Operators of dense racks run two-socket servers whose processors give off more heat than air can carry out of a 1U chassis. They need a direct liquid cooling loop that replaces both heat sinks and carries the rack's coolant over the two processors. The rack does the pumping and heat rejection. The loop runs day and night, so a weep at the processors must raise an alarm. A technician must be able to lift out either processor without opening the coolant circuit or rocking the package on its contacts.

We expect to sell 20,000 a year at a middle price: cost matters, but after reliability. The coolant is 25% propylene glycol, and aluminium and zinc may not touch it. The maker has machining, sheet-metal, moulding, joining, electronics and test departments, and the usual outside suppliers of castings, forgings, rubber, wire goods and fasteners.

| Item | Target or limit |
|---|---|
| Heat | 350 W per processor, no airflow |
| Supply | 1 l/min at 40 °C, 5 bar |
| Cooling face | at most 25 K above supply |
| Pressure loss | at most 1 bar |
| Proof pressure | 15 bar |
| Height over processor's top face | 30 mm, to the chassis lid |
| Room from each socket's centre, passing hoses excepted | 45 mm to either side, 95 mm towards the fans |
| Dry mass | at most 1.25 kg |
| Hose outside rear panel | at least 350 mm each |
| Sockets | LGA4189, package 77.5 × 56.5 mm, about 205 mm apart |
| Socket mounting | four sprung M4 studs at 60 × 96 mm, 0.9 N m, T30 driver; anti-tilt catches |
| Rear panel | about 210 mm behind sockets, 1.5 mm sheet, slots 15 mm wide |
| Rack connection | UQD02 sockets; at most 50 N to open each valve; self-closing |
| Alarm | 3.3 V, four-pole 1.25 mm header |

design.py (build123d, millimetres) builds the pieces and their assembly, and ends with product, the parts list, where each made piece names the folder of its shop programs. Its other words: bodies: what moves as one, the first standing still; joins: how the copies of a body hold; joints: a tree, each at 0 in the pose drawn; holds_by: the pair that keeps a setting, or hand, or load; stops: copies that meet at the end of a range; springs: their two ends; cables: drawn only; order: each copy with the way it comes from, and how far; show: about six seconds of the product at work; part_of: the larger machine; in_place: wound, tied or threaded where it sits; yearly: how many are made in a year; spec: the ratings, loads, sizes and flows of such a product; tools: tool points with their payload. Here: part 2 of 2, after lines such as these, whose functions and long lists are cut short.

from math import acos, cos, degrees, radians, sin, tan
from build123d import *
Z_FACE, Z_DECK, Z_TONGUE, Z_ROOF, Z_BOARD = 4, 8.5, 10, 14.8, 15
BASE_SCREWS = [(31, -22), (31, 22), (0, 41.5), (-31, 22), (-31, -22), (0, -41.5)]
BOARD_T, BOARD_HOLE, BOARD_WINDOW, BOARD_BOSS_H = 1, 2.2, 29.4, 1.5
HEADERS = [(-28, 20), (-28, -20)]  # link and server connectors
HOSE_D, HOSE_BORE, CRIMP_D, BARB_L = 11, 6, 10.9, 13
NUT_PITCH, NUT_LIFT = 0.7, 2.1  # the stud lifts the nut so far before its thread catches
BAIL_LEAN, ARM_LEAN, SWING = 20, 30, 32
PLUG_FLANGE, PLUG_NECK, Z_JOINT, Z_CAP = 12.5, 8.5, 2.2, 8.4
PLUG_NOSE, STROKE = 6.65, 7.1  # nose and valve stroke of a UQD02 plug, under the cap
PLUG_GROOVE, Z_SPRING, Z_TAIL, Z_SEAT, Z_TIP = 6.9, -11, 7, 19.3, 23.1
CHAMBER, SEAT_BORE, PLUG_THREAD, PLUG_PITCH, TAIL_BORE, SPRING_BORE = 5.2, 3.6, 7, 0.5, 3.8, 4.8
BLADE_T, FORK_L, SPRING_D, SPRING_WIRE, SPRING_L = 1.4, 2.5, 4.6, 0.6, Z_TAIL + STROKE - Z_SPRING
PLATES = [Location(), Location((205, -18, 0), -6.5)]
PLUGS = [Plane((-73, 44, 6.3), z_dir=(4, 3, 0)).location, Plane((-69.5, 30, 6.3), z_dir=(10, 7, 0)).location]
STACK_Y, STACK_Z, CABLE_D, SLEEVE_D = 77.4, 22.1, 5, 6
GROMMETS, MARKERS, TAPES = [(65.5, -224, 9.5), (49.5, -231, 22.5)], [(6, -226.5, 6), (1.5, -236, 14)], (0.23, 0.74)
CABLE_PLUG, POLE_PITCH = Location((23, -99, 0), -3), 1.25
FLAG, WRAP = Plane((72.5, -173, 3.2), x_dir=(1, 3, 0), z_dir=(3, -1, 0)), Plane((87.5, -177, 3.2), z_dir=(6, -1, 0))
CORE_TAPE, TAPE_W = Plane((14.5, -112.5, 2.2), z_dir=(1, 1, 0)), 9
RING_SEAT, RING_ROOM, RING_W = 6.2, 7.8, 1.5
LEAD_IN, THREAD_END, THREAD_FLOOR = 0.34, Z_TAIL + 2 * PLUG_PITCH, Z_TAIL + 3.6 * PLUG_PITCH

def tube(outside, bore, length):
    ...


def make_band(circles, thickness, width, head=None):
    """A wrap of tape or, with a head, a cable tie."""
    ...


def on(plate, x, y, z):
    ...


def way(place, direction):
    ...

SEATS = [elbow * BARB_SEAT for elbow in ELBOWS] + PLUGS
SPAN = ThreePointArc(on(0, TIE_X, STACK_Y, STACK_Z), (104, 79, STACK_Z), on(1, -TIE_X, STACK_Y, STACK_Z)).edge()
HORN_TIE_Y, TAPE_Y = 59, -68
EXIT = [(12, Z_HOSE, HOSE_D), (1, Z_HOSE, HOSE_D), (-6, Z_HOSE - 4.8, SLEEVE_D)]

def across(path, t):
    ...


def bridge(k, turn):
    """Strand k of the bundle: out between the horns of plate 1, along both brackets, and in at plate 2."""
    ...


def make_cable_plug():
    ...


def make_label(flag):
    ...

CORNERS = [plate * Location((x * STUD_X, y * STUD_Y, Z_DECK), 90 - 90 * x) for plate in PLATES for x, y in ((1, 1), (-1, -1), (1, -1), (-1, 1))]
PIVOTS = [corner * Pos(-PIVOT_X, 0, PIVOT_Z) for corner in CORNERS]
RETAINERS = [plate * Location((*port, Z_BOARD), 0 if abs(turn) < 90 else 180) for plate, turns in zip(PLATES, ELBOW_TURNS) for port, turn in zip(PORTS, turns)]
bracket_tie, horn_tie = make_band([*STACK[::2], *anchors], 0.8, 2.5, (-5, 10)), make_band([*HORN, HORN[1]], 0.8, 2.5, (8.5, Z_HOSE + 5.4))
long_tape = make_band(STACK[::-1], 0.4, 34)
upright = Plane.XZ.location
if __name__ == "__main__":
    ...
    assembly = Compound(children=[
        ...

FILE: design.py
        *[p * Pos(0, HORN_TIE_Y) * Rot(0, 0, turn) * upright * horn_tie for p, turn in zip(PLATES, (0, 180))],  # Hose tie
        *[across(SPAN, t).location * long_tape for t in TAPES],  # Long tape
        PLATES[1] * Pos(0, TAPE_Y) * upright * make_band(EXIT, 0.4, TAPE_W),  # Short tape-1
        CABLE_PLUG * make_cable_plug(),  # Cable plug-1
        FLAG.location * make_label(16),  # Flag label-1

        WRAP.location * make_label(0),  # Wrap label-1
        CORE_TAPE.location * tube(4, 2.6, TAPE_W),  # Core tape-1
    ])


def made(folder, material, finish, **more):
    return {"folder": folder, "material": material, "finish": finish, **more}


def bought(name, material, finish, **more):
    return {"bought": name, "material": material, "finish": finish, **more}


def copies(name, count):
    return [f"{name}-{k + 1}" for k in range(count)]


def put(names, direction, travel=30):
    return {"put": names, "from": list(direction), "travel": travel}


def crimped(name, hose, rings, ends):
    """A hose made up on the bench: rings and ferrules are threaded on, a barb is pushed into each end, and the ferrules are crimped."""
    threaded = [{"put": [ring], "along": hose} for ring in rings + [f"Ferrule-{k + 1}" for k in ends]]
    return {"group": name, "steps": [put([hose], ABOVE), *threaded, *[put([barb], way(SEATS[k], ABOVE), 20) for k, barb in ends.items()]]}


def screw(name, d, pitch, head, length):
    return bought(name, "stainless steel 304", "stainless steel", threads=[{"male": True, "d": d, "pitch": pitch, "from": [0, 0, -head], "to": [0, 0, -length]}])


def lead(d, finish, points):
    """A cable through points, each passed in the direction from the one before to the one after."""
    points = [Vector(p) for p in points]
    ahead = [(b - a).normalized() for a, b in zip(points[:1] + points, points[1:] + points[-1:])]
    return {"d": d, "finish": finish, "through": [["loop", p, v] for p, v in zip(points, ahead)]}


ABOVE, BELOW = (0, 0, 1), (0, 0, -1)
WIRES = [f"{hand} wire-{2 * plate + k}" for plate in (0, 1) for hand in ("Right", "Left") for k in (1, 2)]
HOSES = ["Link hose-1", "Supply hose-1", "Link hose-1", "Return hose-1", "Supply hose-1", "Return hose-1"]
BARBS = copies("Elbow", 4) + copies("Plug tail", 2)
AXES = [way(plug, ABOVE) for plug in PLUGS]
Z_LEAD = Z_BOARD + BOARD_T + 3.2
LINK_CABLE = [*[on(0, x, y, Z_LEAD) for x, y in ((HEADERS[0][0], HEADERS[0][1] - 3), (-27, 10), (-19, -8), (-10, -29), (0, -37), (10, -30), (12, -15), (12, 10), (11, 35))], on(0, 10, 50, 21.5),
              *bridge(2, [(11, 67, 25), (16, 70.6, 24)]), on(1, -10, 50, 21.5),
              *[on(1, x, y, Z_LEAD) for x, y in ((-10.5, 30), (-13, 10), (-20, 2), (-27, 8), (HEADERS[0][0], HEADERS[0][1] - 3))]]
SERVER_CABLE = [*[on(1, x, y, Z_LEAD) for x, y in ((HEADERS[1][0], HEADERS[1][1] - 3), (-25, -28), (-15, -32.5), (-9.5, -41), (-7.5, -52))], on(1, EXIT[2][0], TAPE_Y, EXIT[2][1]),
                (189.5, -108, 12), (178, -135, 7), (153.5, -159, 4), (123.5, -174, 3.2), (95, -178, 3.2), (80, -175.5, 3.2), (65.5, -170.5, 3.2), (41, -159, 3.2), (23, -148, 3.2),
                (13.5, -138.5, 3.2), (10, -127, 3.2), (10, -117, 3.2)]
CORES = [[*(Vector(p) + Vector(0.25 * k, 0, 0.5 * (-1) ** n) for p in [*SERVER_CABLE[-2:], CORE_TAPE.origin, CORE_TAPE.offset(TAPE_W).origin]), (CABLE_PLUG * Pos(k * POLE_PITCH, -2.5, 1.6)).position]
         for n, k in enumerate((-1.5, -0.5, 0.5, 1.5))]

product = {
    "name": "Dual-processor liquid cooling loop",
    "yearly": 20000,
    "pieces": {
        "Frame": made("frame", "aluminium A380", "aluminium"),
        "Manifold": made("manifold", "copper", "copper"),
        "Cold plate": made("cold_plate", "copper", "copper"),  # this and the manifold are oxygen-free C10200
        "Board film": made("board_film", "PET", "clear"),
        "Sensor board": made("sensor_board", "FR4", "#b8923c plastic"),
        "Elbow": made("elbow", "PPSU", "black plastic"),
        "Elbow retainer": made("elbow_retainer", "stainless steel 304", "stainless steel"),
        "Hose bracket": made("hose_bracket", "galvanised steel DX51D", "zinc steel"),
        "Cover": made("cover", "PC", "#5fa4e8 clear"),
        "Nut holder": made("nut_holder", "PA6", "black plastic"),
        "Socket nut": made("socket_nut", "PPS-GF40", "#c4ab88 plastic"),
        "Right wire": made("right_wire", "stainless spring steel 301", "stainless steel", flexible=True),
        "Left wire": made("left_wire", "stainless spring steel 301", "stainless steel", flexible=True),
        "Processor carrier": made("processor_carrier", "PC-ABS", "black plastic"),
        "Plug tail": made("plug_tail", "stainless steel 303", "stainless steel", threads=[{"male": True, "d": PLUG_THREAD, "pitch": PLUG_PITCH, "from": [0, 0, Z_JOINT + RING_W], "to": [0, 0, Z_TAIL]}]),
        "Plug nose": made("plug_nose", "stainless steel 303", "stainless steel", threads=[{"male": False, "d": PLUG_THREAD, "pitch": PLUG_PITCH, "from": [0, 0, Z_JOINT + RING_W], "to": [0, 0, THREAD_END]}]),
        "Valve": made("valve", "stainless steel 303", "stainless steel"),
        "Valve spring": made("valve_spring", "stainless steel 304", "stainless steel"),
        "Dust cap": made("dust_cap", "TPE", "#f2d21e plastic"),
        "Elbow O-ring": bought("ORING 6.5x1.5", "rubber EPDM", "black rubber"),
        "Valve O-ring": bought("ORING 2x1", "rubber EPDM", "black rubber"),
        "Tail O-ring": bought("ORING 6x1", "rubber EPDM", "black rubber"),
        "Base screw": {"bought": "ISO10642 M2.5x8", "finish": "stainless steel"},
        "Retainer screw": screw("countersunk cross-head screw ISO 7046 M2 x 4", 2, 0.4, 1.2, 4),
        **{name: {"bought": "ISO7045 M2x5", "finish": "stainless steel"} for name in ("Board screw", "Bracket screw", "Cover screw")},
        **{name: bought("braided EPDM coolant hose 6 x 11, 20 bar", "rubber EPDM", "black rubber", tube=HOSE_D) for name in ("Supply hose", "Return hose", "Link hose")},
        "Ferrule": bought("crimp ferrule for 11 mm hose", "stainless steel 304", "blackened steel"),
        "Grommet": bought("panel grommet 11 x 15 x 2", "rubber EPDM", "black rubber"),
        "Marker sleeve": bought("heat-shrink marker sleeve 12 x 14", "TPE", "black plastic"),
        "Bracket tie": bought("cable tie 2.5 x 150", "PA6", "black plastic"),
        "Hose tie": bought("cable tie 2.5 x 100", "PA6", "black plastic"),
        "Long tape": bought("wrap of 19 mm cloth harness tape", "fabric", "black fabric"),
        "Short tape": bought("wrap of 9 mm cloth harness tape", "fabric", "black fabric"),
        "Core tape": bought("short wrap of 9 mm cloth harness tape", "fabric", "black fabric"),
        "Cable plug": bought("4-pole 1.25 mm cable plug with latch", "PA6", "white plastic"),
        "Flag label": bought("self-adhesive cable flag label", "PET", "white plastic"),
        "Wrap label": bought("self-adhesive cable wrap label", "PET", "white plastic"),
        "Sensing strip": bought("self-adhesive sensing strip 0.2 x 2.5 with two bare traces and a tail", "FR4", "#b8923c plastic"),
        "Processor": bought("LGA4189 processor 350 W", "copper", "nickel", prop=True, grams=100),
    },
    "bodies": {
        "loop": ["Frame-1"],
        **{f"nut {k + 1}": [f"Socket nut-{k + 1}"] for k in range(8)},
        **{f"wire {k + 1}": [wire] for k, wire in enumerate(WIRES)},
        **{f"valve {k}": [f"Valve-{k}", f"Valve O-ring-{k}"] for k in (1, 2)},
    },
    "joins": [
        # the plug tails are tightened between two collets; they and the screws take thread locker, and grease lies on each processor
        # the covers' screws go in dry, at 0.05 N m: locker and more load would craze the polycarbonate
        *[[f"Manifold-{k}", f"Cold plate-{k}", "braze"] for k in (1, 2)],
        *[[f"Sensing strip-{k}", f"Manifold-{k}", "glue"] for k in (1, 2)],
        *[[f"Board film-{k}", f"{name}-{k}", "glue"] for k in (1, 2) for name in ("Frame", "Manifold", "Sensor board")],
        *[[f"Nut holder-{k + 1}", f"Frame-{k // 4 + 1}", "snap"] for k in range(8)],
        *[[f"Processor carrier-{k}", f"{name}-{k}", "snap"] for k in (1, 2) for name in ("Frame", "Processor")],
        *[[f"Cold plate-{k}", f"Processor-{k}", "rests"] for k in (1, 2)],
        *[[hose, barb, "press"] for hose, barb in zip(HOSES, BARBS)],
        *[[ferrule, hose, "crimp"] for ferrule, hose in zip(copies("Ferrule", 6), HOSES)],
        *[[f"{name}-{k + 1}", hose, "press"] for name in ("Grommet", "Marker sleeve") for k, hose in enumerate(HOSES[4:])],  # the sleeves are shrunk on
        *[[name, "Supply hose-1", "tie"] for name in copies("Bracket tie", 2) + copies("Hose tie", 2)],
        *[[name, "Supply hose-1", "glue"] for name in copies("Long tape", 2) + ["Short tape-1"]],
        *[[f"Dust cap-{k}", f"Plug nose-{k}", "press"] for k in (1, 2)],
    ],
    "joints": [
        # each nut turns and floats in its holder; the server's stud, which it screws down on and then draws up against a spring, is left out
        *[{"name": f"nut {k + 1}", "type": "turn-slide", "on": "loop", "moves": f"nut {k + 1}", "at": corner.position, "axis": ABOVE, "range": [0, NUT_LIFT]} for k, corner in enumerate(CORNERS)],
        *[{"name": f"wire {k + 1}", "type": "hinge", "on": "loop", "moves": f"wire {k + 1}", "at": pivot.position, "axis": way(pivot, (0, 1, 0)), "range": [0, SWING],
           "holds_by": [WIRES[k], f"Nut holder-{k + 1}"]} for k, pivot in enumerate(PIVOTS)],
        *[{"name": f"valve {k + 1}", "type": "slide", "on": "loop", "moves": f"valve {k + 1}", "at": plug.position, "axis": -AXES[k], "range": [0, STROKE]} for k, plug in enumerate(PLUGS)],
    ],
    "stops": [
        *[{"joint": f"nut {k + 1}.slide", "at": at, "between": [f"Socket nut-{k + 1}", other]} for k in range(8) for at, other in ((0, f"Frame-{k // 4 + 1}"), (NUT_LIFT, f"Nut holder-{k + 1}"))],
        *[{"joint": f"wire {k + 1}", "at": at, "between": [wire, f"Nut holder-{k + 1}"]} for k, wire in enumerate(WIRES) for at in (0, SWING)],
        *[{"joint": f"valve {k}", "at": at, "between": [f"Valve-{k}", f"{other}-{k}"]} for k in (1, 2) for at, other in ((0, "Plug nose"), (STROKE, "Plug tail"))],
    ],
    "springs": [{"copy": f"Valve spring-{k + 1}", "from": ["loop", plug.position + AXES[k] * Z_SPRING], "to": [f"valve {k + 1}", plug.position + AXES[k] * (Z_SPRING + SPRING_L)]} for k, plug in enumerate(PLUGS)],
    # the plugs at the boards and the cores inside the sleeves are left undrawn
    "cables": [lead(CABLE_D, "black fabric", LINK_CABLE), lead(SLEEVE_D, "black fabric", SERVER_CABLE),
               *[lead(1, f"{colour} plastic", core) for colour, core in zip(("black", "white", "black", "red"), CORES)]],

    "order": [
        *[{"group": f"plate {k}", "steps": [put([f"Cold plate-{k}"], ABOVE), put([f"Manifold-{k}"], ABOVE), put([f"Sensing strip-{k}"], ABOVE)]} for k in (1, 2)],
        *[step for k, axis in enumerate(AXES, 1) for step in (
            {"group": f"valve {k}", "steps": [put([f"Valve-{k}"], axis), put([f"Valve O-ring-{k}"], axis)]},
            {"group": f"tail {k}", "steps": [put([f"Plug tail-{k}"], axis), put([f"Tail O-ring-{k}"], axis)]},
            {"group": f"plug {k}", "steps": [put([f"Plug nose-{k}"], ABOVE), put([f"@valve {k}"], -axis), put([f"Valve spring-{k}"], -axis, 40), put([f"@tail {k}"], -axis), put([f"Dust cap-{k}"], axis)]})],
        crimped("link", "Link hose-1", [], {0: "Elbow-1", 2: "Elbow-3"}),
        crimped("supply", "Supply hose-1", ["Grommet-1", "Marker sleeve-1"], {1: "Elbow-2", 4: "@plug 1"}),
        crimped("return", "Return hose-1", ["Grommet-2", "Marker sleeve-2"], {3: "Elbow-4", 5: "@plug 2"}),
        {"group": "hoses", "steps": [*[put([f"@{name}"], ABOVE) for name in ("link", "supply", "return")],
                                     *[put([f"Elbow retainer-{k + 1}"], way(place, (0, -1, 0)), 20) for k, place in enumerate(RETAINERS)]]},
        put(copies("Frame", 2), ABOVE), put(["@plate 1"], BELOW), put(["@plate 2"], BELOW), put(copies("Base screw", 2 * len(BASE_SCREWS)), BELOW),
        *[put(copies(name, count), ABOVE) for name, count in (("Board film", 2), ("Sensor board", 2), ("Board screw", 8), ("Hose bracket", 2), ("Bracket screw", 4), ("Elbow O-ring", 4))],
        put(["@hoses"], ABOVE, 40), put(copies("Retainer screw", 16), ABOVE),
        *[{"put": copies(name, 2), "in_place": how} for name, how in (("Bracket tie", "tied"), ("Hose tie", "tied"), ("Long tape", "wound"))],
        put(copies("Cover", 2), ABOVE), put([name for name in copies("Cover screw", 8) if name != "Cover screw-6"], ABOVE),
        # for the screw under the supply hose, the return elbow is swivelled and both hoses are held aside; they are taped together after that
        put(["Cover screw-6"], ABOVE), {"put": ["Short tape-1"], "in_place": "wound"},
        *[step for k, corner in enumerate(CORNERS) for step in (
            {"group": f"corner {k + 1}", "steps": [put([f"Nut holder-{k + 1}"], ABOVE), put([f"Socket nut-{k + 1}"], BELOW),
                                                   {"put": [WIRES[k]], "path": [[0, 0, -1.5], way(corner, (-20, 0, 0))]}]}, put([f"@corner {k + 1}"], ABOVE))],
        *[step for k in (1, 2) for step in (
            {"group": f"processor {k}", "steps": [put([f"Processor carrier-{k}"], ABOVE), put([f"Processor-{k}"], BELOW)]}, put([f"@processor {k}"], BELOW))],
        put(["Cable plug-1", "Flag label-1", "Wrap label-1", "Core tape-1"], ABOVE),  # these come on the finished cable, which is plugged in before the cover goes on
    ],
    "show": [
        {"move": {f"nut {k + 1}.slide": NUT_LIFT for k in range(8)}, "seconds": 0.8},
        {"move": {f"wire {k + 1}": SWING for k in range(8)}, "seconds": 1.2},
        {"move": {f"nut {k + 1}.{move}": to for k in range(8) for move, to in (("slide", 0), ("turn", round(-360 * NUT_LIFT / NUT_PITCH)))}, "seconds": 2.2},
        # the caps are pulled off, and the posts in the rack's sockets push the valves open
        {"move": {"valve 1": STROKE, "valve 2": STROKE}, "seconds": 1},
        {"move": {"valve 1": 0, "valve 2": 0}, "seconds": 0.8},
    ],
    "part_of": "two-socket rack server",
    "spec": {
        "mates": [["Cold plate-1", "LGA4189"], ["Socket nut-1", "M4"], ["Plug nose-1", "UQD02 plug"]],
        "watts": 700,
        "grams": 1070,
        "loads": [*[{"in": name, "bar": 5} for name in ("Cold plate-1", "Manifold-1", "Elbow-1", "Plug nose-1")], {"joint": "nut 1.turn", "newton_metres": 0.9}],
        "loop": {"of": "PG25", "lpm": 1, "bar": 5, "inlet": 40},
        "flows": [{"of": "PG25", "bar": 5, "in": PLUGS[0].position + AXES[0] * (Z_TIP - 0.2), "out": PLUGS[1].position + AXES[1] * (Z_TIP - 0.2),
                   "open": {"valve 1": STROKE, "valve 2": STROKE}, "shut": {"valve 1": 0, "valve 2": 0}}],
        "swap": {"pull": ABOVE, "grip": "Cover-1", "release": "wire 1", "tools": True, "undo": copies("Socket nut", 8)},
    },
}
